## Background
A specialist maker of model-car parts sells through hobby dealers. It needs a low-profile digital steering servo for cars whose receivers run on high voltage. Drivers strip gears in crashes and want to change them at the track. Dealers already stock horns, links and mounts, so the servo must fit those.

## Goals
- Stall torque of 2.26 N·m (23 kg·cm) at 8.4 V, held for up to 1.5 s. At a horn hole 20 mm out this is a link pull of 113 N.
- Rated torque of 0.7 N·m, continuous, on no more than 15 W.
- 780° per second without load at 8.4 V.
- Travel of 90° each way for pulses of 500 to 2,500 µs. Overtravel must not harm the position sensing.
- No more than 0.6° of play at the output.
- Gears changed with hand tools, without unsoldering.

## Constraints
- Supply of 4.8 to 8.4 V through a three-contact JR plug, which bears 6 A at peak.
- The bay is 41.5 × 20.5 mm, with 12 mm free for the lead and its bend at one end, near the floor.
- Mounting screws up to M4 on 48 × 10 to 49.5 × 10 mm. The mounting faces lie 19.4 mm above the servo's base.
- The output shaft stands on the bay's long centre line, 11.1 mm from its middle toward the lead.
- Output to the standard 25-tooth, 5.92 mm spline with an M3 screw. Horns with sockets up to 4 mm deep must seat. One horn is supplied, with M3 holes for ball links.
- The case is at most 29 mm high, without shaft and horn.
- At most 75 g with the horn.
- Wet tracks, mud, dust, and air up to 40 °C.
- 1,500 a year. It should cost no more than €60 to make, with tooling written off over 3,000 servos.

## Design

## What the steering asks of the shaft
At stall the link pulls with 2.26 N·m / 0.020 m = 113 N. That pull acts above the case, so it loads the output bearings as well as the gears. The 780°/s is 130 rpm at the shaft. A small brushless motor turns near 28,500 rpm at 8.4 V, so the train must reduce by about 219 : 1.

Heights below are measured from the servo's base.

## Fitting the train under 29 mm

| Choice | Taken | Alternative, and why it loses |
|---|---|---|
| Output wheel | beside the motor, underside at 15.8 mm | Above the 21.4 mm motor bridge it rises by 5.6 mm; with the same parts over it, the cover round the output rises from 25.65 to 31.25 mm |
| Stages | five | With four, the first three take 3.7 : 1 each. A 12-tooth pinion then needs a 45-tooth wheel of Ø14.1, which at gear 4's place reaches 11 mm from the centre line; the case ends at 10 |
| Case metal | aluminium | Zinc adds some 20 g in the middle case and bottom cover alone: 83 g against 75 |
| Case process | milled | Three die-casting tools at an assumed €15,000 each add €15 a servo, and the bores still need machining |

Motor and output stand upright on the centre line, 21.5 mm apart. Four compound gears zigzag between them, each on its own pin. Wheel 4 passes 0.2 mm above the rim of the motor's can.

## Motor and ratio
The stages are 8:31, 18:32, 10:29, 12:31 and 12:51, or 219 : 1 together. All are module 0.3, so the hobs are shared. I expect 73 % efficiency in fresh grease.

- Stall: 2.26 / (219 × 0.73) = 14.1 mN·m. At 2.81 mN·m per ampere that is 5.0 A.
- The board can pass 5.9 A, or 16.6 mN·m, enough for the stall torque from a train of 62 %. On the test bench its limit is trimmed to give that torque and no more.
- Rated: 0.7 / (219 × 0.73) = 4.4 mN·m, 1.56 A, or 13 W at 8.4 V.
- At 4.8 V the winding passes 4.8 / 1.28 = 3.75 A, so the stall torque falls to about 1.7 N·m.

## Teeth that bear a stall
The last mesh carries 2.26 N·m / 7.65 mm = 295 N along the pitch line. Over a 3.6 mm face that is 295 / (3.6 × 0.3) = 273 MPa before the tooth's form counts. With form and rim I estimate 970 MPa at the root of pinion 4. Brass would yield; case-hardened 16MnCr5 bears about 2,000 MPa for a short time. Pinion 4 has a profile shift of 0.8, which leaves 0.65 mm of rim round its bore.

In each compound gear, the pinion's teeth are ground down to a stub and pressed into a toothed hole in the wheel. The teeth carry the torque, and arcs in the hole centre the wheel with 0.02 mm of interference.

Pins 3 and 4 stand in the case and reach into the cover. On the axes of gears 1 and 2 the roof is only 0.6 and 1.0 mm thick, too little for pin seats, so their pins are shouldered studs in the motor bridge and end inside the gears.

The motor pinion slides onto its shaft's flat unglued, since a bonded one couldn't be changed at the track. The cover's roof, 0.1 mm above it, keeps it on and 0.2 mm clear of wheel 2. At stall the flat carries 14.1 mN·m / 0.22 mm = 64 N, or some 200 MPa at its edge; the brass yields at about 310 MPa.

## Bearings under the link's pull
The two bearings sit 9.6 mm apart. The horn's arm is 17 mm above the lower one.

- Upper: 113 × 17 / 9.6 + 314 × 3.85 / 9.6 = 326 N if both forces line up (314 N is the full tooth force). A ball link on top of the arm, its centre 4 mm higher, adds 47 N.
- Lower: up to about 320 N with that ball link.

The lower one is an open 686, rated at 440 N static. The upper one is an MR106, rated at 220 N. Its safety in a stall is only 0.6 to 0.7, against the 0.5 accepted where quiet running doesn't matter. Wheel 3 passes 0.5 mm from its outer ring, so a 12 mm bearing won't fit.

## Sensing and end stops
A 220° potentiometer hangs under the output and is driven through an acetal coupler with crush ribs. A Ø2 pin in the output wheel meets the ends of a slot in the cover at ±95°, before the sensor reaches its own end. Driven into the stop at full torque, the pin takes 2.26 / 0.0059 = 383 N at a lever of 1.2 mm, or 590 MPa in bending; its steel, at 40 HRC, yields at about 1,000 MPa.

## Pieces and how they are made

| Pieces | Material | Process, and what it asks |
|---|---|---|
| Middle case, top and bottom covers | aluminium 6061-T6 | Milled and anodised; inside corners suit the cutters. Deck holes, motor pilot and bearing seat are cut in one clamping |
| Horn | aluminium 6061-T6 | Milled, spline broached; 0.2 mm chip room at the socket's floor |
| Output gear | 16MnCr5 | Turned, milled, spline rolled, hobbed, hardened, ground, nickel-plated |
| Wheels, pinions 1 to 4 | 16MnCr5 | Turned, hobbed, case-hardened; wheels broached, stubs ground |
| Motor pinion | brass C360 | Turned, broached, hobbed |
| Pins 1 and 2 | 100Cr6 | Turned, hardened, ground |
| Coupler | acetal | Injection moulded |
| Cable boot | NBR | Compression moulded with a side core |
| Insulator | PET | Die cut |
| Board | FR4, four layers | Etched, placed, reflowed |

Motor, potentiometer, bearings, pins 3 and 4, stop pin, shims, O-rings, screws and plug are bought.

## Keeping water out and heat down
O-rings of 0.5 mm cord lie at both case joints and under the screw heads, squeezed by 20 %. One of 0.6 mm runs on the output journal. The boot grips the lead's cores by 12 %.

The controller lowers the current to 2 A after 2 s of overload, still enough for 0.9 N·m, and opens the bridges at 85 °C. A thermistor is bonded to the motor's can.

## Wires
Three cores carry minus, plus and signal. Three phase wires and five Hall wires run under the board to the motor. Three wires with service loops reach the potentiometer. None crosses a moving joint.

## Building it, and changing a gear
1. Press the pins and the lower bearing into the middle case.
2. Fit motor, potentiometer and boot from below. Solder the lead and the potentiometer to the board, seat it, then solder the motor.
3. Turn the case upright and set the potentiometer to its middle. Slide in the output, its stop pin toward the lead, and put on the motor pinion. Fit gears 4, 3, 1 and 2 in that order, because their wheels overlap.
4. Close both covers with four M2 screws from below, calibrate, and fit the horn.

For a gear change the horn and the four screws come off and the top cover lifts away; the servo is drawn in that state. Gear 2 comes out first. The output gear is changed with the servo at neutral, and the new one goes in with its stop pin toward the lead; half a turn off, it would drive the potentiometer into its end. The same screws hold the bottom cover, which then hangs on its seal alone. Only the lower bearing then guides the shaft, so the output must not be loaded.

## Check against the brief
- **Stall torque, 113 N link pull:** to be tested. The motor has reserve, 5.0 A against the board's 5.9 A, and the controller allows 2 s where 1.5 s are asked. The upper bearing is the weak spot, and gears and bearing won't bear stalls without end. How many stalls and crashes they bear must be worked out before release; if the bearing bears too few, wheel 3 must make room for a larger one, and if the gears do, they need wider faces.
- **0.7 N·m on 15 W:** 13 W by calculation, without drag. A winding 5 % faster makes that 1.05 × 1.56 × 8.4 = 13.8 W, which leaves little more than 0.1 A for drag, so draw and heat are to be tested.
- **780°/s:** missed by a little. 6 × 28,500 / 219 = 780, with no reserve, holds only if the motor draws no current; each 0.1 A of drag costs 0.1 × 1.28 / 8.4 = 1.5 %. It needs a faster winding, sized on the measured drag and then to be tested; 5 % more speed raises the stall current to 5.3 A. The model below doesn't have this winding yet, which holds up its release.
- **Travel:** met for the mechanism, ±90° with stops at ±95°, short of the sensor's own ends at ±110°. The response to the pulses is to be tested.
- **Play of 0.6°:** estimated at 0.56°, to be measured. With the output's foot and the motor pinion fixed in place it would be 0.49°. The foot slides with up to 0.012 mm of play, as the upper journal does, so the wheel shifts by 0.007 mm; 0.007 / 7.65 rad adds 0.05°. The motor pinion's 0.01 mm on its shaft lets it turn by up to 3.5°, and 3.5 / 219 adds 0.02°. The bearings' own clearance isn't in this sum, and 0.005 mm of it uses up the last 0.04°, so it must be added and a tight enough clearance group specified. Such tight teeth may bind in 2 to 3 % of servos in each of the last two meshes, so every train is turned by hand before closing.
- **Gear change:** met for all six gears, with hex keys of 1.5 and 2.5 mm and no unsoldering. The motor pinion slides off its shaft once gear 2 is out; its wear on the flat and against the cover is to be tested. With the potentiometer in place nothing backs the lower bearing against a push, so the output gear's foot is a sliding fit, whose play counts toward the 0.6°.
- **Supply and plug:** met for the plug, at most 5.9 A for the motor and 0.03 A for the logic, against 6 A. A supply of 4.8 V is too low for 5 V logic, so controller, potentiometer and the motor's Hall sensors run on 3.3 V. That leaves the board's regulator 4.8 - 3.3 = 1.5 V for its own drop and for sag in the supply; running at 4.8 V is to be tested.
- **Bay and mounting:** met. The body is 40.8 × 20 mm in a bay of 41.5 × 20.5 mm, the mounting faces lie at 19.4 mm, the boot stands out 6 mm of the 12, which leaves 6 mm for the lead's bend (over its flat side, a radius of four core diameters), and Ø4.3 slots cover both screw patterns. At 48 mm a screw head may be Ø7.2 at most, which suits M4 cap screws.
- **Shaft and horns:** the shaft's place is met, 11.1 mm from the middle, as are the 25-tooth, Ø5.92 spline, the M3 screw and the horn's M3 holes, 20 and 26 mm out. With 4.05 mm of it above the cover, a socket 4 mm deep clears the cover by only 0.05 mm at nominal sizes, so that is to be tested. First the tolerances in height must be summed, and the shaft lengthened if they take more.
- **Case height:** met, 26.2 mm of 29.
- **Mass:** estimated at 63 g with the horn; to be weighed.
- **Water, dust, 40 °C air:** to be tested. The hottest transistor's temperature at the lasting 2 A and the high sides' gate timing must be measured on the first board.
- **Cost of €60:** not costed. Milling without casting tools, one module throughout and catalogue bearings serve it, but quotes at 1,500 a year, with the moulds spread over 3,000 servos, must show whether it holds.

design.py (build123d, millimetres) builds the pieces and their assembly, and ends with product, the parts list, where each made piece names the folder of its shop programs. Its other words: bodies: what moves as one, the first standing still; joins: how the copies of a body hold; joints: a tree, each at 0 in the pose drawn; couples: gears, screws, belts and cables; cables: drawn only; order: each copy with the way it comes from, and how far; show: about six seconds of the product at work; beside: lies by the product; yearly: how many are made in a year; spec: the ratings, loads, sizes and flows of such a product; drives: what moves each axis; tools: tool points with their payload. Part 1 of 2:

FILE: design.py
"""Low-profile digital high-voltage RC servo, opened for a gear change.

X runs from the cable end to the motor end. Case and covers are drawn at their heights in the closed servo.
"""
from collections import namedtuple
from functools import cache
from math import acos, atan2, cos, degrees, dist, pi, radians, sin, sqrt, tan

from build123d import *


COVER_ON = False  # off, the top cover lies beside the servo with its screws and the horn; True closes the servo

# Case
LENGTH, WIDTH = 40.8, 20.0
CORNER, CORNER_R = 1.4, 0.8
Z_BASE, Z_SHOULDER, Z_DECK, Z_LIP = 3.0, 14.5, 15.0, 16.1
LIP_L, LIP_W, LIP_R = 39.1, 18.3, 1.65
CORD, GLAND_W, GLAND_H, GLAND_EDGE = 0.5, 0.4, 0.6, 0.15  # case seals: squeezed 20 %, gland filled to 82 %
Z_GLAND = Z_BASE + GLAND_H
SCREW_X, SCREW_Y, SCREW_HOLE = 17.75, 7.5, 2.2
OUTPUT_AT, MOTOR_AT = (-11.1, 0.0), (10.4, 0.0)
WELL_R, WELL_GAP, WELL_TO, WELL_CORNER, BOSS_TIP_R, CUTTER_CORNER = 8.35, 10.4, 3.0, 1.3, 0.8, 1.6
Z_LEDGE, Z_MOTOR, Z_BRIDGE = 19.4, 19.7, 21.4
TOWER_R, TOWER_END, TOWER_HALF, EAR_R = 9.6, 15.25, 8.45, 1.1
TOWER_STEP = 0.1
SIDE_SCALLOP = (6.9, 8.3, 11.5, 13.0, 7.55)  # four stations along X, and the half width between the middle two
END_SCALLOP = (6.5, 5.2, 14.95)  # two stations along Y, and the X between them
POST_D, POST_RELIEF, WHEEL_RELIEF = 3.6, 2.55, 5.25
MOTOR_BORE, WINDOW_D = 17.6, 6.0
Z_CEILING, BAY_HALF, SEAT_HALF, BAY_END, BAY_CORNER = 10.0, 8.15, 8.7, -19.2, 23.1
LEAD_IN, EDGE = 0.3, 0.15

# Bottom cover
BEVEL_H, BEVEL_ANGLE, SPIGOT_H, SPIGOT_EDGE = 2.4, 30, 0.55, 0.15
Z_TRAY, TRAY_HALF, TRAY_END, TRAY_CORNER, TRAY_R = 1.0, 8.0, -18.2, 21.3, 7.7
Z_HEAD, HEAD_ROOM, HEAD_SEAL_D, HEAD_SEAL_H = 2.0, 2.2, 3.2, 0.4
SHEET = 0.25

# Top cover
Z_ROOF, Z_TOP, TOP_EDGE = 23.0, 26.2, 1.0
Z_NOSE, NOSE_TO = 25.65, -4.0  # lower round the output, so that 25T horns with sockets to 4 deep seat on the shaft
HUMP_R, HUMP_FROM, HUMP_TO, HUMP_CORNER = 7.0, -3.0, 13.8, 2.0
Z_EAR, EAR_T, EAR_SPAN, EAR_W, EAR_CORNER = 19.4, 2.5, 56.5, 18.0, 1.5
MOUNT_L, MOUNT_W, MOUNT_D, MOUNT_THROAT = (48.0, 49.5), 10.0, 4.3, 3.2  # standard servo bays, 48 x 10 to 49.5 x 10
ROOM_HALF, ROOM_FROM, ROOM_TO = 8.9, -4.5, 15.6
TIP_ROOM, END_FLOAT, FACE_ROOM, THRUST_D = 0.15, 0.1, 0.3, 3.0
CLOSE_ROOM, SEAT_LEAD_IN = 0.1, {3: 0.1, 4: 0.25}  # wheel 2 has less room, so that the seat of pin 3 beside it is closed all round
STOP_SLOT, STOP_SWING, BEARING_MOUTH = 2.6, 95, 10.8
SEAL_CORD, SEAL_GLAND_D, SEAL_GLAND_H, SHAFT_HOLE = 0.6, 7.0, 0.7, 6.2  # output seal: squeezed 16 %, gland filled to 80 %
COVER_THREAD, COVER_DRILL = 4.5, 5.3

# Gear train: module, teeth, profile shift, underside and top, the modules by which the tips are turned down, and the teeth's thinning
PRESSURE_ANGLE, BACKLASH, SHIM = 20, 0.008, 0.1  # each gear's share of the backlash; with the pins' play, under 0.5 degrees at the output, and 0.56 with that of its foot and the motor pinion
FAST_BACKLASH, SLOW_BACKLASH = 0.03, 0.02  # the pressed-on wheels take more, for their run-out; least near the output
Gear = namedtuple("Gear", "module teeth shift low high topping backlash", defaults=[0, BACKLASH])
STUD_FOOT, STUD_PRESS, STUD_COLLAR, STUD_EDGE = 3.0, 0.015, 3.6, 0.1
STUD_ROOT = {2: 0.25}  # radius where the thin axle meets its collar; the gear's bore is countersunk as deep, to clear it
Z_STUD_FOOT, Z_STUD_COLLAR = Z_MOTOR + 0.05, Z_BRIDGE + 0.2
CAN_ROOM = 0.2  # wheel 4 runs over the rim of the motor's can
MOTOR_PINION = Gear(0.3, 8, 0.4, 21.3, 23.7)
WHEELS = {1: Gear(0.3, 31, -0.3, 22.7, 23.7, 0, FAST_BACKLASH), 2: Gear(0.3, 32, -0.5, 24.0, 25.1, 0.1, FAST_BACKLASH),
          3: Gear(0.3, 29, 0.45, 21.8, 22.8, 0.1, FAST_BACKLASH), 4: Gear(0.3, 31, 0.1, Z_MOTOR + CAN_ROOM, 21.5, 0, SLOW_BACKLASH)}
PINIONS = {1: Gear(0.3, 18, 0.4, Z_STUD_COLLAR, 25.5, 0.1), 2: Gear(0.3, 10, 0.5, Z_STUD_COLLAR, WHEELS[2].high, 0.1),
           3: Gear(0.3, 12, 0.55, Z_LEDGE + SHIM, WHEELS[3].high, 0.05), 4: Gear(0.3, 12, 0.8, Z_DECK + SHIM, WHEELS[4].high, 0.15)}
OUTPUT_WHEEL = Gear(0.3, 51, 0, 15.8, 19.4)
STUB_D = {1: 5.5, 2: 3.1, 3: 3.7, 4: 4.2}  # the pinion's teeth are ground down to this where they pass through the wheel
STUB_LAND = {1: 5.1, 2: 2.8, 3: 3.4, 4: 3.8}  # the wheel's toothed hole reaches between them down to this
PRESS, KNURL = 0.02, 0.1  # interference of the ground stubs, and of the pins' knurls
RECESS = {3: (7.2, 0.2), 4: (7.8, 0.3)}  # diameter and depth in the wheel's upper face
AXLE_D = {1: 1.5, 2: 1.2, 3: 1.5, 4: 2.0}
STUDS = {1: 24.9, 2: 24.4}  # tops of the shouldered studs in the bridge, which end inside gears 1 and 2
PINS = {3: (10.0, 14.3, 0.3), 4: (13.0, 11.7, 0.2)}  # length, foot and top chamfer of the pins, which reach into the cover
PIN_PLAY = {1: 0.02, 2: 0.02, 3: 0.02, 4: 0.02}  # in the gears' sized bores, which close a little under the pressed wheels
SEAT_PLAY, PILOT_D, PILOT_ROOM = {3: 0.05, 4: 0.03}, 1.55, 0.6  # in the cover; the hole that runs on beyond a reamed seat
SHIM_D, SHIM_PLAY = {3: 3.0, 4: 3.5}, 0.05
GEAR1_BEARING, GEAR3_BEARING, GEAR4_BEARING = 130, -80.5, 24  # seen from the motor, from gear 4 and from the output

# Output gear
COLLAR_D, Z_COLLAR, Z_SPLINE, Z_TIP = 7.0, 22.0, 25.5, 29.7
COLLAR_FILLET, WHEEL_EDGE = 0.3, 0.3
FOOT_D, JOURNAL_D = 5.99, 5.99  # both 6 g6: the gear slides out of the lower bearing, and the cover slides off with the upper one
SPLINE_TEETH, SPLINE_D, SPLINE_ROOT = 25, 5.92, 5.36  # standard 25T servo spline, with 90 degree grooves
SPLINE_RUN_OUT, GROOVE_REACH, TIP_D, TIP_TAPER = 0.3, 0.35, 5.0, 0.8
HORN_THREAD, HORN_DRILL, THREAD_MOUTH = 5.5, 7.0, 3.7
STOP_D, STOP_L, STOP_RADIUS, STOP_PROUD, STOP_ANGLE, STOP_EDGE = 2.0, 5.0, 5.9, 1.9, 174, 0.1
TRAVEL = 90  # each way from neutral, where the stop pin points at the cable
Z_FOOT, DRIVE_SLOT_W, DRIVE_SLOT_H = 12.4, 1.6, 1.2

# Output bearings: bore, outside, width, the inner ring's outside, the outer ring's bore, and the underside's height
Bearing = namedtuple("Bearing", "bore outside width inner outer low")
LOWER = Bearing(6.0, 13.0, 3.5, 8.0, 11.0, 12.0)  # open 686 (the shielded one is 5 wide): static rating 440 N, for 325 N at most
# Open MR106, the usual one in servos, and the largest that wheel 3 leaves room for. Its static rating of 220 N gives a safety of 1.9 or
# more at the rated torque, and of 0.6 to 0.7 in a stall, where bearing makers ask 0.5 of a ball bearing that needn't run quietly.
UPPER = Bearing(6.0, 10.0, 2.5, 7.2, 8.8, Z_COLLAR + END_FLOAT)
SEAT_PRESS, SHOULDER_BORE = 0.01, 9.0  # the seats are bored to the middle of N7

# Motor
MOTOR_D, MOTOR_L, MOTOR_EDGE, MOTOR_SHAFT, Z_SHAFT = 17.5, 16.0, 0.4, 1.2, 23.3
MOTOR_BOSS_H, MOTOR_PCD, MOTOR_THREAD, MOTOR_SCREWS = 0.8, 10.0, 3.0, (81, 171)
SHAFT_FLAT, SHAFT_PLAY = 0.5, 0.01  # from the axis to the flat that drives the pinion, which slides on unglued
MAGNET_D, MAGNET_L, END_BELL = 8.0, 11.0, 1.5
SUNK_HEAD_D, SUNK_RIM, SMALL_SCREW, SMALL_HOLE = 3.0, 0.3, 1.6, 1.8  # ISO 7046 M1.6: the head is 1 high, a rim on a 90 degree cone
SUNK_RECESS_D, Z_SUNK_HEAD = 3.1, Z_BRIDGE - 0.05  # the heads lie below the bridge's face, under gear 1

# Potentiometer and its coupler
POT_SIDE, POT_H, POT_EAR_Y, POT_EAR_W, POT_EAR_T, POT_PILOT_H = 9.5, 3.2, 6.4, 3.2, 0.8, 0.5
POT_SHAFT, POT_BLADE, Z_BLADE, LUG_L, LUG_PITCH, Z_LUG = 3.0, 1.0, 11.6, 1.0, 1.6, 8.0
POT_EAR_X, POT_THREAD, POT_DRILL = 4.6, 2.8, 3.4
COUPLER_D, Z_COUPLER, COUPLER_H, TONGUE_L, COUPLER_SLOT_H = 5.6, 10.7, 1.7, 4.4, 1.1
COUPLER_PLAY, RIB_R, RIB_CRUSH, RIB_PITCH = 0.2, 0.25, 0.1, 2.0

# Board
Z_BOARD, BOARD_T, BOARD_HALF, BOARD_FROM, BOARD_TO, BOARD_MOTOR_R = Z_GLAND + 0.1, 0.8, 8.55, -18.2, 4.0, 9.3
LEAD_PADS = [(-16.0, y) for y in (-1.9, 0, 1.9)]  # minus, plus, signal
PHASE_PADS = [(-0.9, y) for y in (-3.6, 0, 3.6)]
HALL_PADS = [(1.2, y) for y in (-7.0, -6.0, 5.4, 6.4, 7.4)]  # minus, plus, three signals
POT_PADS = [(-1.2, y) for y in (-LUG_PITCH, 0, LUG_PITCH)]
TERMINAL_R, TERMINAL_FAN, TERMINAL_H = 7.2, 0.85, 0.1
POT_WIRE, LOOP_Y, Z_LOOP, LOOP_R = 0.5, 5.4, 7.5, 1.7

# Boot, lead and plug
Z_LEAD, CORE_D, CORE_WEB = 5.0, 1.3, 0.5  # 3 x 22 AWG
BOOT_FLANGE, BOOT_ROOT, BOOT_TIP = (1.7, 7.7, 4.0), (5.6, 3.0), (5.2, 2.7)
BOOT_L, BOOT_R = 4.3, 0.3
BOOT_NECK, BOOT_INSIDE, BOOT_SQUEEZE = (5.6, 2.8), (0.8, 7.0), 0.15
PLUG, PLUG_PITCH, PLUG_KEY = (14.0, 7.9, 2.7), 2.54, 0.6  # JR receiver plug
LEAD_SWAY, LEAD_STRAIGHT = 12, 14.0  # the lead leaves the boot a little to one side
LEAD_R, LEAD_TURN, LEAD_TAIL = 9.0, 125, 14.0

# Horn
HORN_L, HORN_HUB, HORN_END, HORN_T, HORN_H = 35.0, 10.0, 6.0, 3.0, 6.1  # the arm tops the hub, and swings 3 clear of the cover
HORN_HOLES, HORN_CLEARANCE, HORN_RECESS = (20.0, 26.0), 3.2, (6.0, 1.0)
SOCKET_BORE, SOCKET_H, SOCKET_PLAY = 5.5, 3.6, 0.03
CHIP_ROOM = 0.2  # the broach stops this short of the socket's floor, where the spline's taper is 5.23 across
CASE_SCREW_L, POT_SCREW_L, MOTOR_SCREW_L, HORN_SCREW_L = 18, 3, 4, 6

UP = (Align.CENTER, Align.CENTER, Align.MIN)
DOWN = (Align.CENTER, Align.CENTER, Align.MAX)


def polar(radius, angle, centre=(0.0, 0.0)):
    return centre[0] + radius * cos(radians(angle)), centre[1] + radius * sin(radians(angle))


def bearing_to(a, b):
    return degrees(atan2(b[1] - a[1], b[0] - a[0]))


def level(z):
    return Plane.XY.offset(z)


def involute(angle):
    return tan(angle) - angle


def tip_radius(gear):
    return gear.module * (gear.teeth / 2 + 1 + gear.shift - gear.topping)


def root_radius(gear):
    return gear.module * (gear.teeth / 2 - 1.25 + gear.shift)


def half_tooth(gear, radius):
    """Half the angle that a tooth spans at that radius, in degrees."""
    alpha, pitch = radians(PRESSURE_ANGLE), gear.module * gear.teeth / 2
    thickness = gear.module * (pi / 2 + 2 * gear.shift * tan(alpha)) - gear.backlash
    return degrees(thickness / (2 * pitch) + involute(alpha) - involute(acos(min(1, pitch * cos(alpha) / radius))))


def centre_distance(a, b):
    alpha = working = radians(PRESSURE_ANGLE)
    wanted = involute(alpha) + 2 * tan(alpha) * (a.shift + b.shift) / (a.teeth + b.teeth)
    for _ in range(8):
        working -= (involute(working) - wanted) / tan(working) ** 2
    return a.module * (a.teeth + b.teeth) / 2 * cos(alpha) / cos(working)


def meshed(wheel, wheel_at, wheel_angle, pinion, pinion_at):
    """The angle at which the pinion's teeth stand in the wheel's gaps."""
    line = bearing_to(wheel_at, pinion_at)
    return (line + 180 + 180 / pinion.teeth + (line - wheel_angle) * wheel.teeth / pinion.teeth) % (360 / pinion.teeth)


# The gears' places follow from their centre distances
AT = {1: polar(centre_distance(MOTOR_PINION, WHEELS[1]), GEAR1_BEARING, MOTOR_AT),
      4: polar(centre_distance(PINIONS[4], OUTPUT_WHEEL), GEAR4_BEARING, OUTPUT_AT)}
AT[3] = polar(centre_distance(PINIONS[3], WHEELS[4]), GEAR3_BEARING, AT[4])
SPAN_12, SPAN_23, SPAN_13 = centre_distance(PINIONS[1], WHEELS[2]), centre_distance(PINIONS[2], WHEELS[3]), dist(AT[1], AT[3])
AT[2] = polar(SPAN_23, bearing_to(AT[3], AT[1]) - degrees(acos((SPAN_23 ** 2 + SPAN_13 ** 2 - SPAN_12 ** 2) / (2 * SPAN_23 * SPAN_13))), AT[3])
TURN = {4: meshed(OUTPUT_WHEEL, OUTPUT_AT, STOP_ANGLE, PINIONS[4], AT[4])}
for number in (3, 2, 1):
    TURN[number] = meshed(WHEELS[number + 1], AT[number + 1], TURN[number + 1], PINIONS[number], AT[number])
MOTOR_TURN = meshed(WHEELS[1], AT[1], TURN[1], MOTOR_PINION, MOTOR_AT)
CORNERS = [(x, y) for x in (-SCREW_X, SCREW_X) for y in (-SCREW_Y, SCREW_Y)]
MOTOR_SCREWS_AT = [polar(MOTOR_PCD / 2, angle, MOTOR_AT) for angle in MOTOR_SCREWS]
POT_SCREWS_AT = [(OUTPUT_AT[0] + POT_EAR_X, y) for y in (-POT_EAR_Y, POT_EAR_Y)]
TERMINALS = [(-sqrt(TERMINAL_R ** 2 - (TERMINAL_FAN * y) ** 2), TERMINAL_FAN * y) for _, y in PHASE_PADS + HALL_PADS]
Z_SUNK_SEAT = Z_SUNK_HEAD - SUNK_RIM
Z_SHAFT_SHOULDER, Z_UPPER_SEAT = LOWER.low + LOWER.width, UPPER.low + UPPER.width
Z_SEAL = Z_UPPER_SEAT + SEAL_GLAND_H / 2  # on the ground journal, 0.55 under the spline's run-out
Z_STOP_FOOT, Z_STOP_SLOT = OUTPUT_WHEEL.high + STOP_PROUD - STOP_L, OUTPUT_WHEEL.high + STOP_PROUD + FACE_ROOM
DECK_SEATS = {n: (PINIONS[n].low - SHIM, foot) for n, (_, foot, _) in PINS.items()}  # mouth and floor
COVER_SEATS = {n: (WHEELS[n].high + END_FLOAT, foot + length + FACE_ROOM) for n, (length, foot, _) in PINS.items()}


# Outlines

def teeth_outline(gear):
    """Involute teeth with rounded roots; the first tooth points along +X."""
    tip, root, step = tip_radius(gear), root_radius(gear), 360 / gear.teeth
    foot = max(gear.module * gear.teeth / 2 * cos(radians(PRESSURE_ANGLE)), root + 0.25 * gear.module)
    flank = [(r, half_tooth(gear, r)) for r in (foot, (foot + tip) / 2, tip)]
    rising, falling = [polar(r, -a) for r, a in flank], [polar(r, a) for r, a in flank[::-1]]
    with BuildSketch() as outline:
        with BuildLine(mode=Mode.PRIVATE) as tooth:
            ThreePointArc(*rising)
            ThreePointArc(rising[-1], (tip, 0), falling[0])
            ThreePointArc(*falling)
            ThreePointArc(falling[-1], polar(root, step / 2), polar(foot, step - flank[0][1]))
        add(Face(Wire([edge.rotate(Axis.Z, k * step) for k in range(gear.teeth) for edge in tooth.edges()])))
    return outline.sketch


def socket_corners(teeth, flank):
    """Corners of a toothed hole, from one flank's radii and half angles."""
    tooth = [(r, -a) for r, a in flank] + flank[::-1]
    return [polar(r, k * 360 / teeth + a) for k in range(teeth) for r, a in tooth]


def stub_hole_outline(number):
    """The wheel's toothed hole. Its gaps end in arcs of one circle, which the ground stub presses on and centres."""
    gear, seat = PINIONS[number], (STUB_D[number] - PRESS) / 2
    corners = socket_corners(gear.teeth, [(r, half_tooth(gear, r)) for r in (STUB_LAND[number] / 2, seat)])
    seat_from, seat_to = corners[1::4], corners[2::4]
    with BuildSketch() as outline:
        with BuildLine():
            for k in range(gear.teeth):
                RadiusArc(seat_from[k], seat_to[k], -seat)
                Polyline(seat_to[k - 1], corners[4 * k - 1], corners[4 * k], seat_from[k])
        make_face()
    return outline.sketch


def horn_socket_corners():
    """The spline's counterpart; a groove is as wide to each side as it is deep."""
    widths = [(r, r - SPLINE_ROOT / 2 - SOCKET_PLAY) for r in (SOCKET_BORE / 2, SPLINE_D / 2 + SOCKET_PLAY)]
    return socket_corners(SPLINE_TEETH, [(r, 180 / SPLINE_TEETH - degrees(half / r)) for r, half in widths])


def groove_corners(root):
    """One groove of the spline, on +X, open to beyond the journal."""
    return [(root + GROOVE_REACH, -GROOVE_REACH), (root, 0), (root + GROOVE_REACH, GROOVE_REACH)]


def d_hole_outline():
    """The motor pinion's hole, for the shaft's end with its flat."""
    with BuildSketch() as outline:
        Circle((MOTOR_SHAFT + SHAFT_PLAY) / 2)
        with Locations((SHAFT_FLAT + SHAFT_PLAY / 2, 0)):
            Rectangle(MOTOR_SHAFT, MOTOR_SHAFT, align=(Align.MIN, Align.CENTER), mode=Mode.SUBTRACT)
    return outline.sketch


@cache
def case_outline():
    with BuildSketch() as outline:
        Rectangle(LENGTH, WIDTH)
        chamfer(outline.vertices(), CORNER)
        fillet(outline.vertices(), CORNER_R)
    return outline.sketch


def lip_outline(more=0.0):
    with BuildSketch() as outline:
        RectangleRounded(LIP_L + 2 * more, LIP_W + 2 * more, LIP_R + more)
    return outline.sketch


@cache
def tower_outline(more=0.0):
    """The motor bridge in plan: round toward the gears, scalloped at its sides and end."""
    (x0, x1, x2, x3, waist), (y0, y1, end) = SIDE_SCALLOP, END_SCALLOP
    half, radius, far = TOWER_HALF + more, TOWER_R + more, TOWER_END + more
    start = (MOTOR_AT[0] - sqrt(radius ** 2 - half ** 2), half)
    side = [start, (x0, half), (x1, waist + more), (x2, waist + more), (x3, half), (far, half), (far, y0), (end + more, y1)]
    with BuildSketch() as outline:
        with BuildLine():
            Polyline(*side, *[(x, -y) for x, y in side[::-1]])
            ThreePointArc(start, (MOTOR_AT[0] - radius, 0), (start[0], -half))
        make_face()
        fillet([v for v in outline.vertices() if v.X > x3 - 0.1 and abs(v.Y) > half - 0.1], EAR_R + more)
        blends = side[:4] + side[6:]
        fillet([v for v in outline.vertices() if any(dist((v.X, abs(v.Y)), p) < 1e-3 for p in blends)], CUTTER_CORNER)
    return outline.sketch


@cache
def tower_foot_outline():
    """The tower's wall, joined to the post of gear 3."""
    with BuildSketch() as outline:
        add(tower_outline(TOWER_STEP))
        with Locations(Location(AT[3], bearing_to(AT[3], MOTOR_AT))):
            Circle(POST_D / 2)
            Rectangle(2 * POST_D, POST_D, align=(Align.MIN, Align.CENTER))
        fillet([v for v in outline.vertices() if POST_D / 2 + 0.1 < dist((v.X, v.Y), AT[3]) < POST_D], CUTTER_CORNER)
    return outline.sketch


def bridge_outline():
    with BuildSketch() as outline:
        add(tower_outline())
        with Locations(AT[4]):
            Circle(WHEEL_RELIEF, mode=Mode.SUBTRACT)
        with Locations(AT[3]):
            Circle(POST_RELIEF, mode=Mode.SUBTRACT)
    return outline.sketch


def rim_outline():
    """The lip less the sunken deck under the gears, which opens between the two screw bosses at the cable end."""
    with BuildSketch() as well:
        with Locations(OUTPUT_AT):
            Circle(WELL_R)
            Rectangle(WELL_TO - OUTPUT_AT[0], 2 * WELL_R, align=(Align.MIN, Align.CENTER))
        add(tower_foot_outline(), mode=Mode.SUBTRACT)
        fillet(well.vertices().group_by(Axis.X)[-1], WELL_CORNER)
    with BuildSketch() as outline:
        add(lip_outline())
        add(well.sketch, mode=Mode.SUBTRACT)
        with Locations(OUTPUT_AT):
            Rectangle(LENGTH / 2, WELL_GAP, align=(Align.MAX, Align.CENTER), mode=Mode.SUBTRACT)
        fillet([v for v in outline.vertices() if abs(abs(v.Y) - WELL_GAP / 2) < 1e-3 and v.X < OUTPUT_AT[0]], BOSS_TIP_R)
    return outline.sketch


def bay_outline(half, end, corner, to=MOTOR_AT[0]):
    """A room from the cable end to the motor, its corners cut off to clear the case screws."""
    side = [(to, half), (half - corner, half), (end, corner + end)]
    with BuildSketch() as outline:
        Polygon(*side, *[(x, -y) for x, y in side[::-1]], align=None)
        fillet([v for v in outline.vertices() if v.X < 0], CUTTER_CORNER)
    return outline.sketch


def tray_outline(less=0.0):
    half, end, corner = TRAY_HALF - less, TRAY_END + less, TRAY_CORNER - less * sqrt(2)
    with BuildSketch() as outline:
        add(bay_outline(half, end, corner, 0))
        with BuildLine():
            Polyline((MOTOR_AT[0], TRAY_R - less), (0, half), (0, -half), (MOTOR_AT[0], less - TRAY_R))
            ThreePointArc((MOTOR_AT[0], less - TRAY_R), (MOTOR_AT[0] + TRAY_R - less, 0), (MOTOR_AT[0], TRAY_R - less))
        make_face()
    return outline.sketch


def insulator_outline():
    return tray_outline(SHEET)


def head_notch_outlines():
    with BuildSketch() as outline:
        with GridLocations(2 * (SCREW_X + HEAD_ROOM), 2 * (SCREW_Y + HEAD_ROOM), 2, 2):
            RectangleRounded(4 * HEAD_ROOM, 4 * HEAD_ROOM, HEAD_ROOM)
    return outline.sketch


def board_outline():
    with BuildSketch() as outline:
        add(bay_outline(BOARD_HALF, BOARD_FROM, BAY_CORNER - (SEAT_HALF - BOARD_HALF) * sqrt(2), BOARD_TO))
        with Locations(MOTOR_AT):
            Circle(BOARD_MOTOR_R, mode=Mode.SUBTRACT)
    return outline.sketch


def hump_outline():
    with BuildSketch() as outline:
        side = [polar(HUMP_R, 110, OUTPUT_AT), (HUMP_FROM, WIDTH / 2), (HUMP_TO, WIDTH / 2)]
        with BuildLine():
            Polyline(*side, *[(x, -y) for x, y in side[::-1]])
            ThreePointArc(side[0], polar(HUMP_R, 180, OUTPUT_AT), (side[0][0], -side[0][1]))
        make_face()
        fillet([v for v in outline.vertices() if v.X > OUTPUT_AT[0]], HUMP_CORNER)
    return outline.sketch


def ear_outline():
    with BuildSketch() as outline:
        RectangleRounded(EAR_SPAN, EAR_W, EAR_CORNER)
        short, long = MOUNT_L
        with GridLocations((short + long) / 2, MOUNT_W, 2, 2):
            SlotCenterToCenter((long - short) / 2, MOUNT_D, mode=Mode.SUBTRACT)
        with GridLocations(EAR_SPAN, MOUNT_W, 2, 2):
            Rectangle(EAR_SPAN - long, MOUNT_THROAT, mode=Mode.SUBTRACT)
    return outline.sketch


def cover_rooms():
    """The top cover's pockets, shallowest first: each ceiling's height and its outline."""
    wheel = {n: (AT[n], tip_radius(WHEELS[n]) + (CLOSE_ROOM if n == 2 else TIP_ROOM)) for n in WHEELS}
    pinion = (AT[1], tip_radius(PINIONS[1]) + TIP_ROOM)
    motor_pinion = (MOTOR_AT, tip_radius(MOTOR_PINION) + 1)
    gears = [wheel[1], wheel[2], motor_pinion]
    lower = [wheel[4], wheel[3], wheel[1], (OUTPUT_AT, BEARING_MOUTH / 2), (polar(UPPER.outside / 2, 0, OUTPUT_AT), 3.5)]
    table = [  # ceiling, start of the full-width part, round rooms, thrust bosses left standing
        (Z_LIP + END_FLOAT, None, [wheel[1]], []),
        (Z_MOTOR + 2 * END_FLOAT, OUTPUT_AT[0], [(OUTPUT_AT, WELL_R), (MOTOR_AT, MOTOR_D / 2 + TIP_ROOM), wheel[4], wheel[1]], []),
        (WHEELS[4].high + END_FLOAT, ROOM_FROM, lower, []),
        (WHEELS[4].high + FACE_ROOM, ROOM_FROM, lower, [AT[4]]),
        (WHEELS[3].high + END_FLOAT, 0, [wheel[3], *gears], []),
        (WHEELS[3].high + FACE_ROOM, 0, [wheel[3], *gears], [AT[3]]),
        (MOTOR_PINION.high + END_FLOAT, 0, gears, []),  # this ceiling keeps the motor pinion on its shaft, clear of wheel 2
        (WHEELS[1].high + FACE_ROOM, 0, gears[:2], []),
        (WHEELS[2].high + END_FLOAT, 0, [wheel[2], pinion], []),
        (WHEELS[2].high + FACE_ROOM, 0, [wheel[2], pinion], [AT[2]]),
        (PINIONS[1].high + END_FLOAT, 0, [pinion], []),
    ]
    rooms = []
    for ceiling, start, rounds, bosses in table:
        with BuildSketch() as outline:
            if start is None:
                add(lip_outline(0.05))
            elif start:
                with Locations(((start + ROOM_TO) / 2, 0)):
                    RectangleRounded(ROOM_TO - start, 2 * ROOM_HALF, CUTTER_CORNER)
            for centre, radius in rounds:
                with Locations(centre):
                    Circle(radius)
            for centre in bosses:
                with Locations(centre):
                    Circle(THRUST_D / 2, mode=Mode.SUBTRACT)
        rooms.append((ceiling, outline.sketch))
    return rooms


def stop_slot_outline():
    swing = STOP_SWING - degrees((STOP_SLOT - STOP_D) / 2 / STOP_RADIUS)
    with BuildSketch() as outline:
        with BuildLine(mode=Mode.PRIVATE) as arc:
            CenterArc(OUTPUT_AT, STOP_RADIUS, 180 - swing, 2 * swing)
        SlotArc(arc.wire(), STOP_SLOT)
    return outline.sketch


def horn_outline():
    reach = HORN_L - (HORN_HUB + HORN_END) / 2
    touch = degrees(acos((HORN_HUB - HORN_END) / 2 / reach))
    with BuildSketch() as outline:
        with BuildLine():
            hub = CenterArc((0, 0), HORN_HUB / 2, touch, 360 - 2 * touch)
            end = CenterArc((reach, 0), HORN_END / 2, -touch, 2 * touch)
            Line(hub @ 1, end @ 0)
            Line(end @ 1, hub @ 0)
        make_face()
    return outline.sketch


def drilled(points, z, way, diameter, depth, drill=None, drill_depth=None):
    """Holes from height z, up (way 1) or down (-1); with a drill, a thread and the pointed core hole beyond it."""
    with BuildPart() as holes:
        with Locations(*[Location((x, y, z), (90 - 90 * way, 0, 0)) for x, y in points]):
            Cylinder(diameter / 2, depth, align=UP)
            if drill:
                Cylinder(drill / 2, drill_depth, align=UP)
                with Locations((0, 0, drill_depth)):
                    Cone(drill / 2, 0, drill / 2 / tan(radians(70)), align=UP)
    return holes.part


def gland_mouth(z):
    """The chamfer that leads a case seal into the gland above height z."""
    with BuildPart() as mouth:
        for height, more in ((z, GLAND_W + GLAND_EDGE), (z + GLAND_EDGE, GLAND_W)):
            with BuildSketch(level(height)):
                add(lip_outline(more))
        loft(ruled=True)
    return mouth.part


def lead_in(points, z, way, diameter, size=LEAD_IN):
    """A 45 degree chamfer at the mouths of holes that run up (way 1) or down (-1) from z."""
    with BuildPart() as cones:
        with Locations(*[Location((x, y, z), (90 - 90 * way, 0, 0)) for x, y in points]):
            Cone(diameter / 2 + size, diameter / 2, size, align=UP)
    return cones.part


# Made pieces

def make_middle_case():
    with BuildPart() as case:
        with BuildSketch(level(Z_BASE)):
            add(case_outline())
        extrude(amount=Z_SHOULDER - Z_BASE)
        chamfer(case.edges().group_by(Axis.Z)[-1], EDGE)
        with BuildSketch(level(Z_SHOULDER)):
            add(lip_outline())
        extrude(amount=Z_DECK - Z_SHOULDER)
        with BuildSketch(level(Z_DECK)):
            add(rim_outline())
        extrude(amount=Z_LIP - Z_DECK)
        # Motor tower and bridge
        with BuildSketch(level(Z_LIP)):
            add(tower_foot_outline())
        extrude(amount=Z_LEDGE - Z_LIP)
        with BuildSketch(level(Z_LEDGE)):
            add(bridge_outline())
        extrude(amount=Z_BRIDGE - Z_LEDGE)
        chamfer(case.edges().group_by(Axis.Z)[-1], EDGE)
        # Seal gland, board seat, electronics bay and boot notch
        for outline, top in ((lip_outline(GLAND_W), Z_GLAND), (bay_outline(SEAT_HALF, BAY_END, BAY_CORNER), Z_BOARD + BOARD_T),
                             (bay_outline(BAY_HALF, BAY_END, BAY_CORNER), Z_CEILING)):
            with BuildSketch(level(Z_BASE)):
                add(outline)
            extrude(amount=top - Z_BASE, mode=Mode.SUBTRACT)
        add(gland_mouth(Z_BASE), mode=Mode.SUBTRACT)
        with Locations((-LENGTH / 2, 0, Z_BASE)):
            Box(4, BOOT_NECK[0], Z_LEAD + BOOT_NECK[1] / 2 - Z_BASE, align=UP, mode=Mode.SUBTRACT)
        # The motor's bore breaks out of the tower at both sides and at the end
        add(drilled([MOTOR_AT], Z_BASE, 1, MOTOR_BORE, Z_MOTOR - Z_BASE), mode=Mode.SUBTRACT)
        add(drilled([MOTOR_AT], Z_BRIDGE, -1, WINDOW_D, Z_BRIDGE - Z_LEDGE), mode=Mode.SUBTRACT)
        add(drilled(MOTOR_SCREWS_AT, Z_BRIDGE, -1, SMALL_HOLE, Z_BRIDGE - Z_LEDGE), mode=Mode.SUBTRACT)
        add(drilled(MOTOR_SCREWS_AT, Z_BRIDGE, -1, SUNK_RECESS_D, Z_BRIDGE - Z_SUNK_SEAT), mode=Mode.SUBTRACT)
        add(lead_in(MOTOR_SCREWS_AT, Z_SUNK_SEAT, -1, SMALL_HOLE, (SUNK_HEAD_D - SMALL_HOLE) / 2), mode=Mode.SUBTRACT)
        # Lower bearing seat and the potentiometer's pilot and screws
        add(drilled([OUTPUT_AT], Z_DECK, -1, LOWER.outside - SEAT_PRESS, Z_DECK - LOWER.low), mode=Mode.SUBTRACT)
        add(lead_in([OUTPUT_AT], Z_DECK, -1, LOWER.outside - SEAT_PRESS), mode=Mode.SUBTRACT)
        add(drilled([OUTPUT_AT], Z_DECK, -1, SHOULDER_BORE, Z_DECK - Z_CEILING), mode=Mode.SUBTRACT)
        add(drilled(POT_SCREWS_AT, Z_CEILING, 1, SMALL_SCREW, POT_THREAD, 1.25, POT_DRILL), mode=Mode.SUBTRACT)
        # The studs stop on their collars, the pins on the floors of their holes
        add(drilled([AT[n] for n in STUDS], Z_BRIDGE, -1, STUD_FOOT, Z_BRIDGE - Z_LEDGE), mode=Mode.SUBTRACT)
        add(lead_in([AT[n] for n in STUDS], Z_BRIDGE, -1, STUD_FOOT, STUD_EDGE), mode=Mode.SUBTRACT)
        for n, (mouth, floor) in DECK_SEATS.items():
            add(drilled([AT[n]], mouth, -1, AXLE_D[n], mouth - floor), mode=Mode.SUBTRACT)
            add(lead_in([AT[n]], mouth, -1, AXLE_D[n], EDGE), mode=Mode.SUBTRACT)
        add(drilled([AT[4]], DECK_SEATS[4][1], -1, AXLE_D[3], PILOT_ROOM), mode=Mode.SUBTRACT)
        add(drilled(CORNERS, Z_LIP, -1, SCREW_HOLE, Z_LIP - Z_BASE), mode=Mode.SUBTRACT)
    return case.part


def make_bottom_cover():
    with BuildPart() as cover:
        with BuildSketch():
            add(case_outline())
        extrude(amount=Z_BASE)
        with BuildPart(mode=Mode.INTERSECT):
            inset = BEVEL_H * tan(radians(BEVEL_ANGLE))
            for z, less in ((0, inset), (2 * BEVEL_H, -inset)):
                with BuildSketch(level(z)) as section:
                    Rectangle(LENGTH - 2 * less, WIDTH - 2 * less)
                    chamfer(section.vertices(), CORNER - less * (2 - sqrt(2)))
            loft(ruled=True)
        with BuildSketch(level(Z_BASE)):
            add(lip_outline())
        extrude(amount=SPIGOT_H)
        chamfer(cover.edges().group_by(Axis.Z)[-1], SPIGOT_EDGE)
        with BuildSketch(level(Z_TRAY)):
            add(tray_outline())
        extrude(amount=Z_BASE, mode=Mode.SUBTRACT)
        with BuildSketch():
            add(head_notch_outlines())
        extrude(amount=Z_HEAD, mode=Mode.SUBTRACT)
        add(drilled(CORNERS, Z_HEAD, 1, SCREW_HOLE, Z_BASE), mode=Mode.SUBTRACT)
        add(drilled(CORNERS, Z_HEAD, 1, HEAD_SEAL_D, HEAD_SEAL_H), mode=Mode.SUBTRACT)
    return cover.part


def make_top_cover():
    with BuildPart() as cover:
        with BuildSketch(level(Z_ROOF)):
            add(hump_outline())
        extrude(amount=Z_TOP - Z_ROOF)
        chamfer(cover.edges().group_by(Axis.Z)[-1], TOP_EDGE)
        with Locations((NOSE_TO, 0, Z_NOSE)):
            Box(LENGTH, WIDTH, Z_TOP - Z_NOSE, align=(Align.MAX, Align.CENTER, Align.MIN), mode=Mode.SUBTRACT)
        with BuildSketch(level(Z_SHOULDER)):
            add(case_outline())
        extrude(amount=Z_ROOF - Z_SHOULDER)
        with BuildSketch(level(Z_EAR)):
            add(ear_outline())
        extrude(amount=EAR_T)
        for ceiling, outline in [(Z_SHOULDER + GLAND_H, lip_outline(GLAND_W)), *cover_rooms(),
                                 (Z_STOP_SLOT, stop_slot_outline())]:
            with BuildSketch(level(Z_SHOULDER)):
                add(outline)
            extrude(amount=ceiling - Z_SHOULDER, mode=Mode.SUBTRACT)
        add(gland_mouth(Z_SHOULDER), mode=Mode.SUBTRACT)
        # Upper bearing seat, relief for its inner ring, seal gland and shaft hole
        for diameter, top in ((UPPER.outside - SEAT_PRESS, Z_UPPER_SEAT), (SHOULDER_BORE, Z_UPPER_SEAT + END_FLOAT),
                              (SEAL_GLAND_D, Z_UPPER_SEAT + SEAL_GLAND_H), (SHAFT_HOLE, Z_NOSE)):
            add(drilled([OUTPUT_AT], Z_SHOULDER, 1, diameter, top - Z_SHOULDER), mode=Mode.SUBTRACT)
        add(lead_in([OUTPUT_AT], WHEELS[4].high + FACE_ROOM, 1, UPPER.outside - SEAT_PRESS), mode=Mode.SUBTRACT)
        for n, (mouth, floor) in COVER_SEATS.items():
            add(drilled([AT[n]], mouth, 1, AXLE_D[n] + SEAT_PLAY[n], floor - mouth), mode=Mode.SUBTRACT)
            add(lead_in([AT[n]], mouth, 1, AXLE_D[n] + SEAT_PLAY[n], SEAT_LEAD_IN[n]), mode=Mode.SUBTRACT)
        add(drilled([AT[4]], COVER_SEATS[4][1], 1, PILOT_D, PILOT_ROOM), mode=Mode.SUBTRACT)
        add(drilled(CORNERS, Z_LIP + END_FLOAT, 1, 2, COVER_THREAD, 1.6, COVER_DRILL), mode=Mode.SUBTRACT)
    return cover.part


def make_wheel(number):
    gear = WHEELS[number]
    face = gear.high - gear.low
    with BuildPart() as wheel:
        with BuildSketch():
            add(teeth_outline(gear))
            add(stub_hole_outline(number), mode=Mode.SUBTRACT)
        extrude(amount=face)
        if number in RECESS:
            diameter, depth = RECESS[number]
            with Locations((0, 0, face)):
                Cylinder(diameter / 2, depth, align=DOWN, mode=Mode.SUBTRACT)
        z, way = stub_entry(number)
        add(lead_in([(0, 0)], z, way, STUB_LAND[number], (STUB_D[number] - STUB_LAND[number]) / 2), mode=Mode.SUBTRACT)
    return wheel.part


def stub_entry(number):
    """The wheel's face at which the stub goes in, and the way that it goes."""
    return (WHEELS[1].high - WHEELS[1].low, -1) if number == 1 else (0, 1)


def stub_span(number):
    """Where the pinion's teeth are ground down, from its underside: gear 1 has its wheel below the pinion."""
    pinion, wheel = PINIONS[number], WHEELS[number]
    return (0, wheel.high - pinion.low) if number == 1 else (wheel.low - pinion.low, pinion.high - pinion.low)


def stub_profile(number):
    """Radii and heights along the stub, from its shoulder to its chamfered end."""
    way, radius = stub_entry(number)[1], STUB_D[number] / 2
    shoulder, end = stub_span(number)[::way]
    return [(radius, shoulder), (radius, end - way * EDGE), (radius - EDGE, end)]


def make_pinion(number):
    gear, bore, stub = PINIONS[number], AXLE_D[number] + PIN_PLAY[number], stub_profile(number)
    with BuildPart() as pinion:
        with BuildSketch():
            add(teeth_outline(gear))
            Circle(bore / 2, mode=Mode.SUBTRACT)
        extrude(amount=gear.high - gear.low)
        with BuildSketch(Plane.XZ):
            Polygon(*stub, (STUB_D[number], stub[-1][1]), (STUB_D[number], stub[0][1]), align=None)
        revolve(axis=Axis.Z, mode=Mode.SUBTRACT)
        add(lead_in([(0, 0)], stub[-1][1], -stub_entry(number)[1], bore, STUD_EDGE), mode=Mode.SUBTRACT)
        if number in STUD_ROOT:
            add(lead_in([(0, 0)], 0, 1, bore, STUD_ROOT[number]), mode=Mode.SUBTRACT)
    return pinion.part


def stud_profile(number):
    """Radii and heights from the tip down: the axle, the collar that is the press's stop and the gear's thrust face, and the foot."""
    axle, collar, foot, top = AXLE_D[number] / 2, STUD_COLLAR / 2, (STUD_FOOT + STUD_PRESS) / 2, STUDS[number]
    return [(axle - EDGE, top), (axle, top - EDGE), (axle, Z_STUD_COLLAR), (collar, Z_STUD_COLLAR),
            (collar, Z_BRIDGE), (foot, Z_BRIDGE), (foot, Z_STUD_FOOT + EDGE), (foot - EDGE, Z_STUD_FOOT)]


def make_stud(number):
    with BuildPart() as stud:
        with BuildSketch(Plane.XZ) as section:
            Polygon((0, STUDS[number]), *stud_profile(number), (0, Z_STUD_FOOT), align=None)
            if number in STUD_ROOT:
                fillet(section.vertices().sort_by_distance((AXLE_D[number] / 2, Z_STUD_COLLAR, 0))[0], STUD_ROOT[number])
        revolve(axis=Axis.Z)
    return stud.part


def make_pin_1():
    return make_stud(1)


def make_pin_2():
    return make_stud(2)


def make_wheel_1():
    return make_wheel(1)


def make_wheel_2():
    return make_wheel(2)


def make_wheel_3():
    return make_wheel(3)


def make_wheel_4():
    return make_wheel(4)


def make_pinion_1():
    return make_pinion(1)


def make_pinion_2():
    return make_pinion(2)


def make_pinion_3():
    return make_pinion(3)


def make_pinion_4():
    return make_pinion(4)


def make_motor_pinion():
    with BuildPart() as pinion:
        with BuildSketch():
            add(teeth_outline(MOTOR_PINION))
            add(d_hole_outline(), mode=Mode.SUBTRACT)
        extrude(amount=MOTOR_PINION.high - MOTOR_PINION.low)
        add(lead_in([(0, 0)], MOTOR_PINION.high - MOTOR_PINION.low, -1, 2 * SHAFT_FLAT, 0.2), mode=Mode.SUBTRACT)
    return pinion.part


def make_output_gear():
    """Drawn at its heights in the servo, with the stop pin's hole on +X."""
    wheel, foot, journal, collar, spline = OUTPUT_WHEEL, FOOT_D / 2, JOURNAL_D / 2, COLLAR_D / 2, SPLINE_D / 2
    with BuildPart() as groove:
        for z, root in ((Z_SPLINE, journal), (Z_SPLINE + SPLINE_RUN_OUT, SPLINE_ROOT / 2), (Z_TIP + 1, SPLINE_ROOT / 2)):
            with BuildSketch(level(z)):
                Polygon(*groove_corners(root)[::-1], align=None)
        loft(ruled=True)
    with BuildPart() as gear:
        with BuildSketch(level(wheel.low)):
            add(teeth_outline(wheel))
        extrude(amount=wheel.high - wheel.low)
        with BuildSketch(Plane.XZ):
            with Locations((tip_radius(wheel), wheel.high)):
                RegularPolygon(WHEEL_EDGE, 4)
        revolve(axis=Axis.Z, mode=Mode.SUBTRACT)
        with BuildSketch(Plane.XZ) as shaft:
            Polygon((0, Z_FOOT), (foot - LEAD_IN, Z_FOOT), (foot, Z_FOOT + LEAD_IN), (foot, Z_SHAFT_SHOULDER), (collar, Z_SHAFT_SHOULDER),
                    (collar, wheel.low), (collar + 1, wheel.low), (collar + 1, wheel.high), (collar, wheel.high),
                    (collar, Z_COLLAR - EDGE), (collar - EDGE, Z_COLLAR), (journal, Z_COLLAR), (journal, Z_SPLINE), (spline, Z_SPLINE + 0.1),
                    (spline, Z_TIP - TIP_TAPER), (TIP_D / 2, Z_TIP), (0, Z_TIP), align=None)
            fillet(shaft.vertices().sort_by_distance((collar, wheel.high, 0))[0], COLLAR_FILLET)
        revolve(axis=Axis.Z)
        with PolarLocations(0, SPLINE_TEETH, 180 / SPLINE_TEETH):
            add(groove.part, mode=Mode.SUBTRACT)
        # The stop pin stands on the step between its reamed seat and the hole that runs on
        add(drilled([(STOP_RADIUS, 0)], Z_STOP_FOOT, 1, STOP_D, wheel.high - Z_STOP_FOOT), mode=Mode.SUBTRACT)
        add(drilled([(STOP_RADIUS, 0)], wheel.low, 1, PILOT_D, Z_STOP_FOOT - wheel.low), mode=Mode.SUBTRACT)
        add(drilled([(0, 0)], Z_TIP, -1, 3, HORN_THREAD, 2.5, HORN_DRILL), mode=Mode.SUBTRACT)
        add(lead_in([(0, 0)], Z_TIP, -1, 3, (THREAD_MOUTH - 3) / 2), mode=Mode.SUBTRACT)
        with Locations((0, 0, Z_FOOT)):
            Box(COLLAR_D, DRIVE_SLOT_W, DRIVE_SLOT_H, align=UP, mode=Mode.SUBTRACT)
    return gear.part


def make_coupler():
    """A tongue for the output gear and a slot across it for the potentiometer; pointed crush ribs take the backlash out of both."""
    tongue_h = DRIVE_SLOT_H - COUPLER_PLAY
    with BuildPart() as coupler:
        Cylinder(COUPLER_D / 2, COUPLER_H, align=UP)
        with BuildSketch(level(COUPLER_H)):
            RectangleRounded(TONGUE_L, DRIVE_SLOT_W - COUPLER_PLAY, 0.3)
        extrude(amount=tongue_h)
        Box(POT_BLADE + COUPLER_PLAY, TONGUE_L, COUPLER_SLOT_H, align=UP, mode=Mode.SUBTRACT)
        for root, way, height, grid in ((COUPLER_H, 1, tongue_h, (RIB_PITCH, DRIVE_SLOT_W + RIB_CRUSH - 2 * RIB_R)),
                                        (COUPLER_SLOT_H, -1, COUPLER_SLOT_H, (POT_BLADE - RIB_CRUSH + 2 * RIB_R, RIB_PITCH))):
            with Locations(Location((0, 0, root), (90 - 90 * way, 0, 0))), GridLocations(*grid, 2, 2):
                Cylinder(RIB_R, height - LEAD_IN, align=UP)
                with Locations((0, 0, height - LEAD_IN)):
                    Cone(RIB_R, RIB_R / 4, LEAD_IN, align=UP)
    return coupler.part


def across(x):
    """The plane across the lead at x, centred on it."""
    return Plane((x, 0, Z_LEAD), (0, 1, 0), (1, 0, 0))


def boot_body():
    wall, (flange_t, flange_w, flange_h) = -LENGTH / 2, BOOT_FLANGE
    with BuildPart() as boot:
        for x, size in ((wall - flange_t - BOOT_L, BOOT_TIP), (wall - flange_t, BOOT_ROOT)):
            with BuildSketch(across(x)):
                RectangleRounded(*size, BOOT_R)
        loft(ruled=True)
        with BuildSketch(across(wall)):
            RectangleRounded(flange_w, flange_h, BOOT_R)
        extrude(amount=-flange_t)
        # Neck, its foot in the seal's rim and the inner flange, all squeezed by the case
        neck_w = BOOT_NECK[0] + 2 * BOOT_SQUEEZE
        with Locations((wall, 0, Z_GLAND)):
            Box(BAY_END - wall, neck_w, BOOT_NECK[1] + BOOT_SQUEEZE, align=(Align.MIN, Align.CENTER, Align.MIN))
        with Locations((wall, 0, Z_BASE - BOOT_SQUEEZE)):
            Box((LENGTH - LIP_L) / 2 - GLAND_W, neck_w, GLAND_H + BOOT_SQUEEZE, align=(Align.MIN, Align.CENTER, Align.MIN))
        with Locations((BAY_END - BOOT_SQUEEZE, 0, Z_GLAND)):
            Box(*BOOT_INSIDE, Z_LEAD + flange_h / 2 - Z_GLAND, align=(Align.MIN, Align.CENTER, Align.MIN))
    return boot.part


def lead_way():
    """The flat lead's section, squeezed 12 %: the boot seals it and takes its pull."""
    with BuildPart() as way:
        with BuildSketch(across(-LENGTH / 2)):
            with GridLocations(CORE_D, 0, 3, 1):
                Circle((CORE_D - BOOT_SQUEEZE) / 2)
            Rectangle(2 * CORE_D, CORE_WEB)
        extrude(amount=BOOT_L + BOOT_FLANGE[0] + 4, both=True)
    return way.part


def make_cable_boot():
    with BuildPart() as boot:
        add(boot_body())
        add(lead_way(), mode=Mode.SUBTRACT)
    return boot.part


def make_board():
    with BuildPart() as board:
        with BuildSketch():
            add(board_outline())
        extrude(amount=BOARD_T)
    return board.part


def make_insulator():
    with BuildPart() as sheet:
        with BuildSketch():
            add(insulator_outline())
        extrude(amount=SHEET)
    return sheet.part

def make_horn():
    with BuildPart() as horn:
        with BuildSketch(level(HORN_H)):
            add(horn_outline())
            with Locations(*[(x, 0) for x in HORN_HOLES]):
                Circle(1.5, mode=Mode.SUBTRACT)  # M3, for the ball link
        extrude(amount=-HORN_T)
        Cylinder(HORN_HUB / 2, HORN_H, align=UP)
        Cylinder(HORN_CLEARANCE / 2, HORN_H, align=UP, mode=Mode.SUBTRACT)
        add(drilled([(0, 0)], HORN_H, -1, *HORN_RECESS), mode=Mode.SUBTRACT)
        Cylinder(SOCKET_BORE / 2, SOCKET_H, align=UP, mode=Mode.SUBTRACT)
        with BuildSketch():
            Polygon(*horn_socket_corners(), align=None)
        extrude(amount=SOCKET_H - CHIP_ROOM, mode=Mode.SUBTRACT)
        add(lead_in([(0, 0)], 0, 1, SOCKET_BORE), mode=Mode.SUBTRACT)
    return horn.part


# Bought pieces

def make_motor_stator():
    """Can, winding, end bells and Hall board; its front face is at z = 0."""
    with BuildPart() as stator:
        Cylinder(MOTOR_D / 2, MOTOR_L, align=DOWN)
        fillet(stator.edges().group_by(Axis.Z)[-1], MOTOR_EDGE)
        Cylinder(WINDOW_D / 2 - 0.01, MOTOR_BOSS_H, align=UP)
        with BuildSketch(level(-MOTOR_L)):
            with Locations(*TERMINALS):
                Circle(0.4)
        extrude(amount=-TERMINAL_H)
        with Locations((0, 0, END_BELL - MOTOR_L)):
            Cylinder(MAGNET_D / 2 + 0.2, MAGNET_L + 0.2, align=UP, mode=Mode.SUBTRACT)
        with Locations((0, 0, -MOTOR_L)):
            Cylinder(MOTOR_SHAFT / 2 + 0.02, MOTOR_L + MOTOR_BOSS_H, align=UP, mode=Mode.SUBTRACT)
        with PolarLocations(MOTOR_PCD / 2, 4, MOTOR_SCREWS[0]):
            Cylinder(SMALL_SCREW / 2, MOTOR_THREAD, align=DOWN, mode=Mode.SUBTRACT)
    return stator.part


def make_motor_rotor():
    with BuildPart() as rotor:
        with Locations((0, 0, 0.5 - MOTOR_L)):
            Cylinder(MOTOR_SHAFT / 2, Z_SHAFT - Z_MOTOR + MOTOR_L - 0.5, align=UP)
        chamfer(rotor.edges().group_by(Axis.Z)[-1], EDGE)
        with Locations((SHAFT_FLAT, 0, MOTOR_PINION.low - Z_MOTOR)):  # the pinion stops on the flat's end
            Box(MOTOR_SHAFT, MOTOR_SHAFT, Z_SHAFT, align=(Align.MIN, Align.CENTER, Align.MIN), mode=Mode.SUBTRACT)
        with Locations((0, 0, END_BELL + 0.1 - MOTOR_L)):
            Cylinder(MAGNET_D / 2, MAGNET_L, align=UP)
    return rotor.part


def make_pot_body():
    """Its mounting face is at z = 0, its three lugs toward +X."""
    with BuildPart() as pot:
        with BuildSketch():
            RectangleRounded(POT_SIDE, POT_SIDE, 1)
        extrude(amount=-POT_H)
        with BuildSketch():
            with Locations((POT_EAR_X, 0)):
                SlotCenterToCenter(2 * POT_EAR_Y, POT_EAR_W, rotation=90)
                with GridLocations(0, 2 * POT_EAR_Y, 1, 2):
                    Circle(SMALL_HOLE / 2, mode=Mode.SUBTRACT)
        extrude(amount=-POT_EAR_T)
        Cylinder(SHOULDER_BORE / 2 - 0.05, POT_PILOT_H, align=UP)
        with Locations(*[(POT_SIDE / 2, y, Z_LUG - Z_CEILING) for _, y in POT_PADS]):
            Box(LUG_L, 0.8, 0.3, align=(Align.MIN, Align.CENTER, Align.CENTER))
        with Locations((0, 0, 0.8 - POT_H)):
            Cylinder(POT_SHAFT / 2 + 0.02, POT_H, align=UP, mode=Mode.SUBTRACT)
            Cylinder(POT_SHAFT + 0.55, 1.1, align=UP, mode=Mode.SUBTRACT)
    return pot.part


def make_pot_shaft():
    with BuildPart() as shaft:
        with Locations((0, 0, 0.85 - POT_H)):
            Cylinder(POT_SHAFT + 0.5, 1.0, align=UP)
            Cylinder(POT_SHAFT / 2, Z_COUPLER - COUPLER_PLAY - Z_CEILING + POT_H - 0.85, align=UP)
        Box(POT_BLADE, POT_SHAFT - 0.2, Z_BLADE - Z_CEILING, align=UP)
        chamfer(shaft.edges().group_by(Axis.Z)[-1], 0.2)
    return shaft.part


def make_ring(outside, bore, height, edge=0.0):
    with BuildPart() as ring:
        with BuildSketch():
            Circle(outside / 2)
            Circle(bore / 2, mode=Mode.SUBTRACT)
        extrude(amount=height)
        if edge:
            chamfer(ring.edges().filter_by(GeomType.CIRCLE), edge)
    return ring.part


def make_inner_ring(bearing):
    return make_ring(bearing.inner, bearing.bore, bearing.width, 0.08)


def make_outer_ring(bearing):
    """Balls and cage are drawn as a band inside it"""
    with BuildPart() as ring:
        add(make_ring(bearing.outside, bearing.outer, bearing.width, 0.08))
        with Locations((0, 0, 0.2)):
            add(make_ring(bearing.outer + 0.2, bearing.inner + 0.06, bearing.width - 0.4))
    return ring.part


def make_shim(number):
    return make_ring(SHIM_D[number], AXLE_D[number] + SHIM_PLAY, SHIM)


def make_pin(diameter, length, seated, top_edge):
    """Raised where it is seated, behind a plain pilot; knurls and grooves are drawn as a band"""
    with BuildPart() as pin:
        Cylinder(diameter / 2, length, align=UP)
        chamfer(pin.edges().group_by(Axis.Z)[0], EDGE)
        chamfer(pin.edges().group_by(Axis.Z)[-1], top_edge)
        with Locations((0, 0, LEAD_IN)):
            Cylinder((diameter + KNURL) / 2, seated - 1.5 * LEAD_IN, align=UP)
    return pin.part


def make_gear_pin(number):
    (length, _, top_edge), (mouth, floor) = PINS[number], DECK_SEATS[number]
    return make_pin(AXLE_D[number], length, mouth - floor, top_edge)


def make_case_seal():
    """An O-ring, stretched round the lip."""
    with BuildPart() as seal:
        path = lip_outline(GLAND_W / 2).wire()
        with BuildSketch(Plane(path @ 0, z_dir=path % 0)):
            Circle(CORD / 2)
        sweep(path=path)
    return seal.part


def make_o_ring(bore, cord):
    with BuildPart() as ring:
        Torus((bore + cord) / 2, cord / 2)
    return ring.part


def make_cap_screw(thread, length, head_d, key):
    with BuildPart() as screw:
        Cylinder(head_d / 2, thread, align=UP)
        chamfer(screw.edges().group_by(Axis.Z)[-1], thread / 10)
        Cylinder(thread / 2, length, align=DOWN)
        chamfer(screw.edges().group_by(Axis.Z)[0], thread / 8)
        with BuildSketch(level(thread)):
            RegularPolygon(key / 2, 6, major_radius=False)
        extrude(amount=-0.55 * thread, mode=Mode.SUBTRACT)
    return screw.part


def make_sunk_screw():
    with BuildPart() as screw:
        Cylinder(SMALL_SCREW / 2, MOTOR_SCREW_L, align=DOWN)
        chamfer(screw.edges().group_by(Axis.Z)[0], 0.2)
        Cylinder(SUNK_HEAD_D / 2, SUNK_RIM, align=DOWN)
        with Locations((0, 0, -SUNK_RIM)):
            Cone(SMALL_SCREW / 2, SUNK_HEAD_D / 2, (SUNK_HEAD_D - SMALL_SCREW) / 2, align=DOWN)
        with PolarLocations(0, 2, angular_range=180):
            Box(SMALL_SCREW, 0.35, 0.5, align=DOWN, mode=Mode.SUBTRACT)
    return screw.part


def make_plug():
    """The lead enters at x = 0; two bevelled edges key it in the receiver."""
    with BuildPart() as plug:
        Box(*PLUG, align=(Align.MIN, Align.CENTER, Align.MIN))
        chamfer(plug.edges().filter_by(Axis.X).group_by(Axis.Z)[-1], PLUG_KEY)
        with Locations(*[(PLUG[0], k * PLUG_PITCH, PLUG[2] / 2) for k in (-1, 0, 1)]):
            Box(12, 0.9, 0.9, mode=Mode.SUBTRACT)
        with Locations(*[(PLUG[0] / 2, k * PLUG_PITCH, PLUG[2]) for k in (-1, 0, 1)]):
            Box(3, 1.3, 0.8, mode=Mode.SUBTRACT)
    return plug.part


# Places

def on_output(z):
    return Location((*OUTPUT_AT, z), STOP_ANGLE)


def on_pin(number, z):
    return Location((*AT[number], z), TURN[number])


BOOT_END = -LENGTH / 2 - BOOT_FLANGE[0] - BOOT_L
LEAD_CENTRE = polar(LEAD_R, 90 - LEAD_SWAY, polar(LEAD_STRAIGHT, 180 - LEAD_SWAY, (BOOT_END, 0)))
LEAD_HEADING = 180 - LEAD_TURN
PLUG_AT = polar(LEAD_TAIL, LEAD_HEADING, polar(LEAD_R, 270 - LEAD_TURN, LEAD_CENTRE))
plug_place = Location((*PLUG_AT, 0), LEAD_HEADING)
cover_place = Location() if COVER_ON else Location((-47, 44, 0), LEAD_HEADING) * Location((0, 0, Z_TOP), (180, 0, 0))
bench = Location((-24, 48, 0), LEAD_HEADING)
horn_place = on_output(Z_TIP - SOCKET_H) if COVER_ON else bench * Location((0, 0, HORN_H), (180, 0, 0))
bench_row = [(bench * Location((x, -HORN_HUB, 0))).position for x in range(8, 32, 6)]
screw_places = [Location((x, y, Z_HEAD), (180, 0, 0)) for x, y, *_ in (CORNERS if COVER_ON else bench_row)]
horn_screw_place = horn_place * Location((0, 0, HORN_H - HORN_RECESS[1])) if COVER_ON else bench * Location((2, -HORN_HUB, 3), (180, 0, 0))

if __name__ == "__main__":
    case_seal = make_case_seal()
    case_screw, pot_screw = make_cap_screw(2, CASE_SCREW_L, 3.8, 1.5), make_cap_screw(SMALL_SCREW, POT_SCREW_L, 3.0, 1.5)
    motor_screw, screw_seal = make_sunk_screw(), make_o_ring(1.9, CORD)
    assembly = Compound(children=[
        Location() * make_middle_case(),  # Middle case-1
        Location() * make_bottom_cover(),  # Bottom cover-1
        Location((0, 0, Z_TRAY)) * make_insulator(),  # Insulator-1
        Location((0, 0, Z_BASE + GLAND_H / 2)) * case_seal,  # Case seal-1
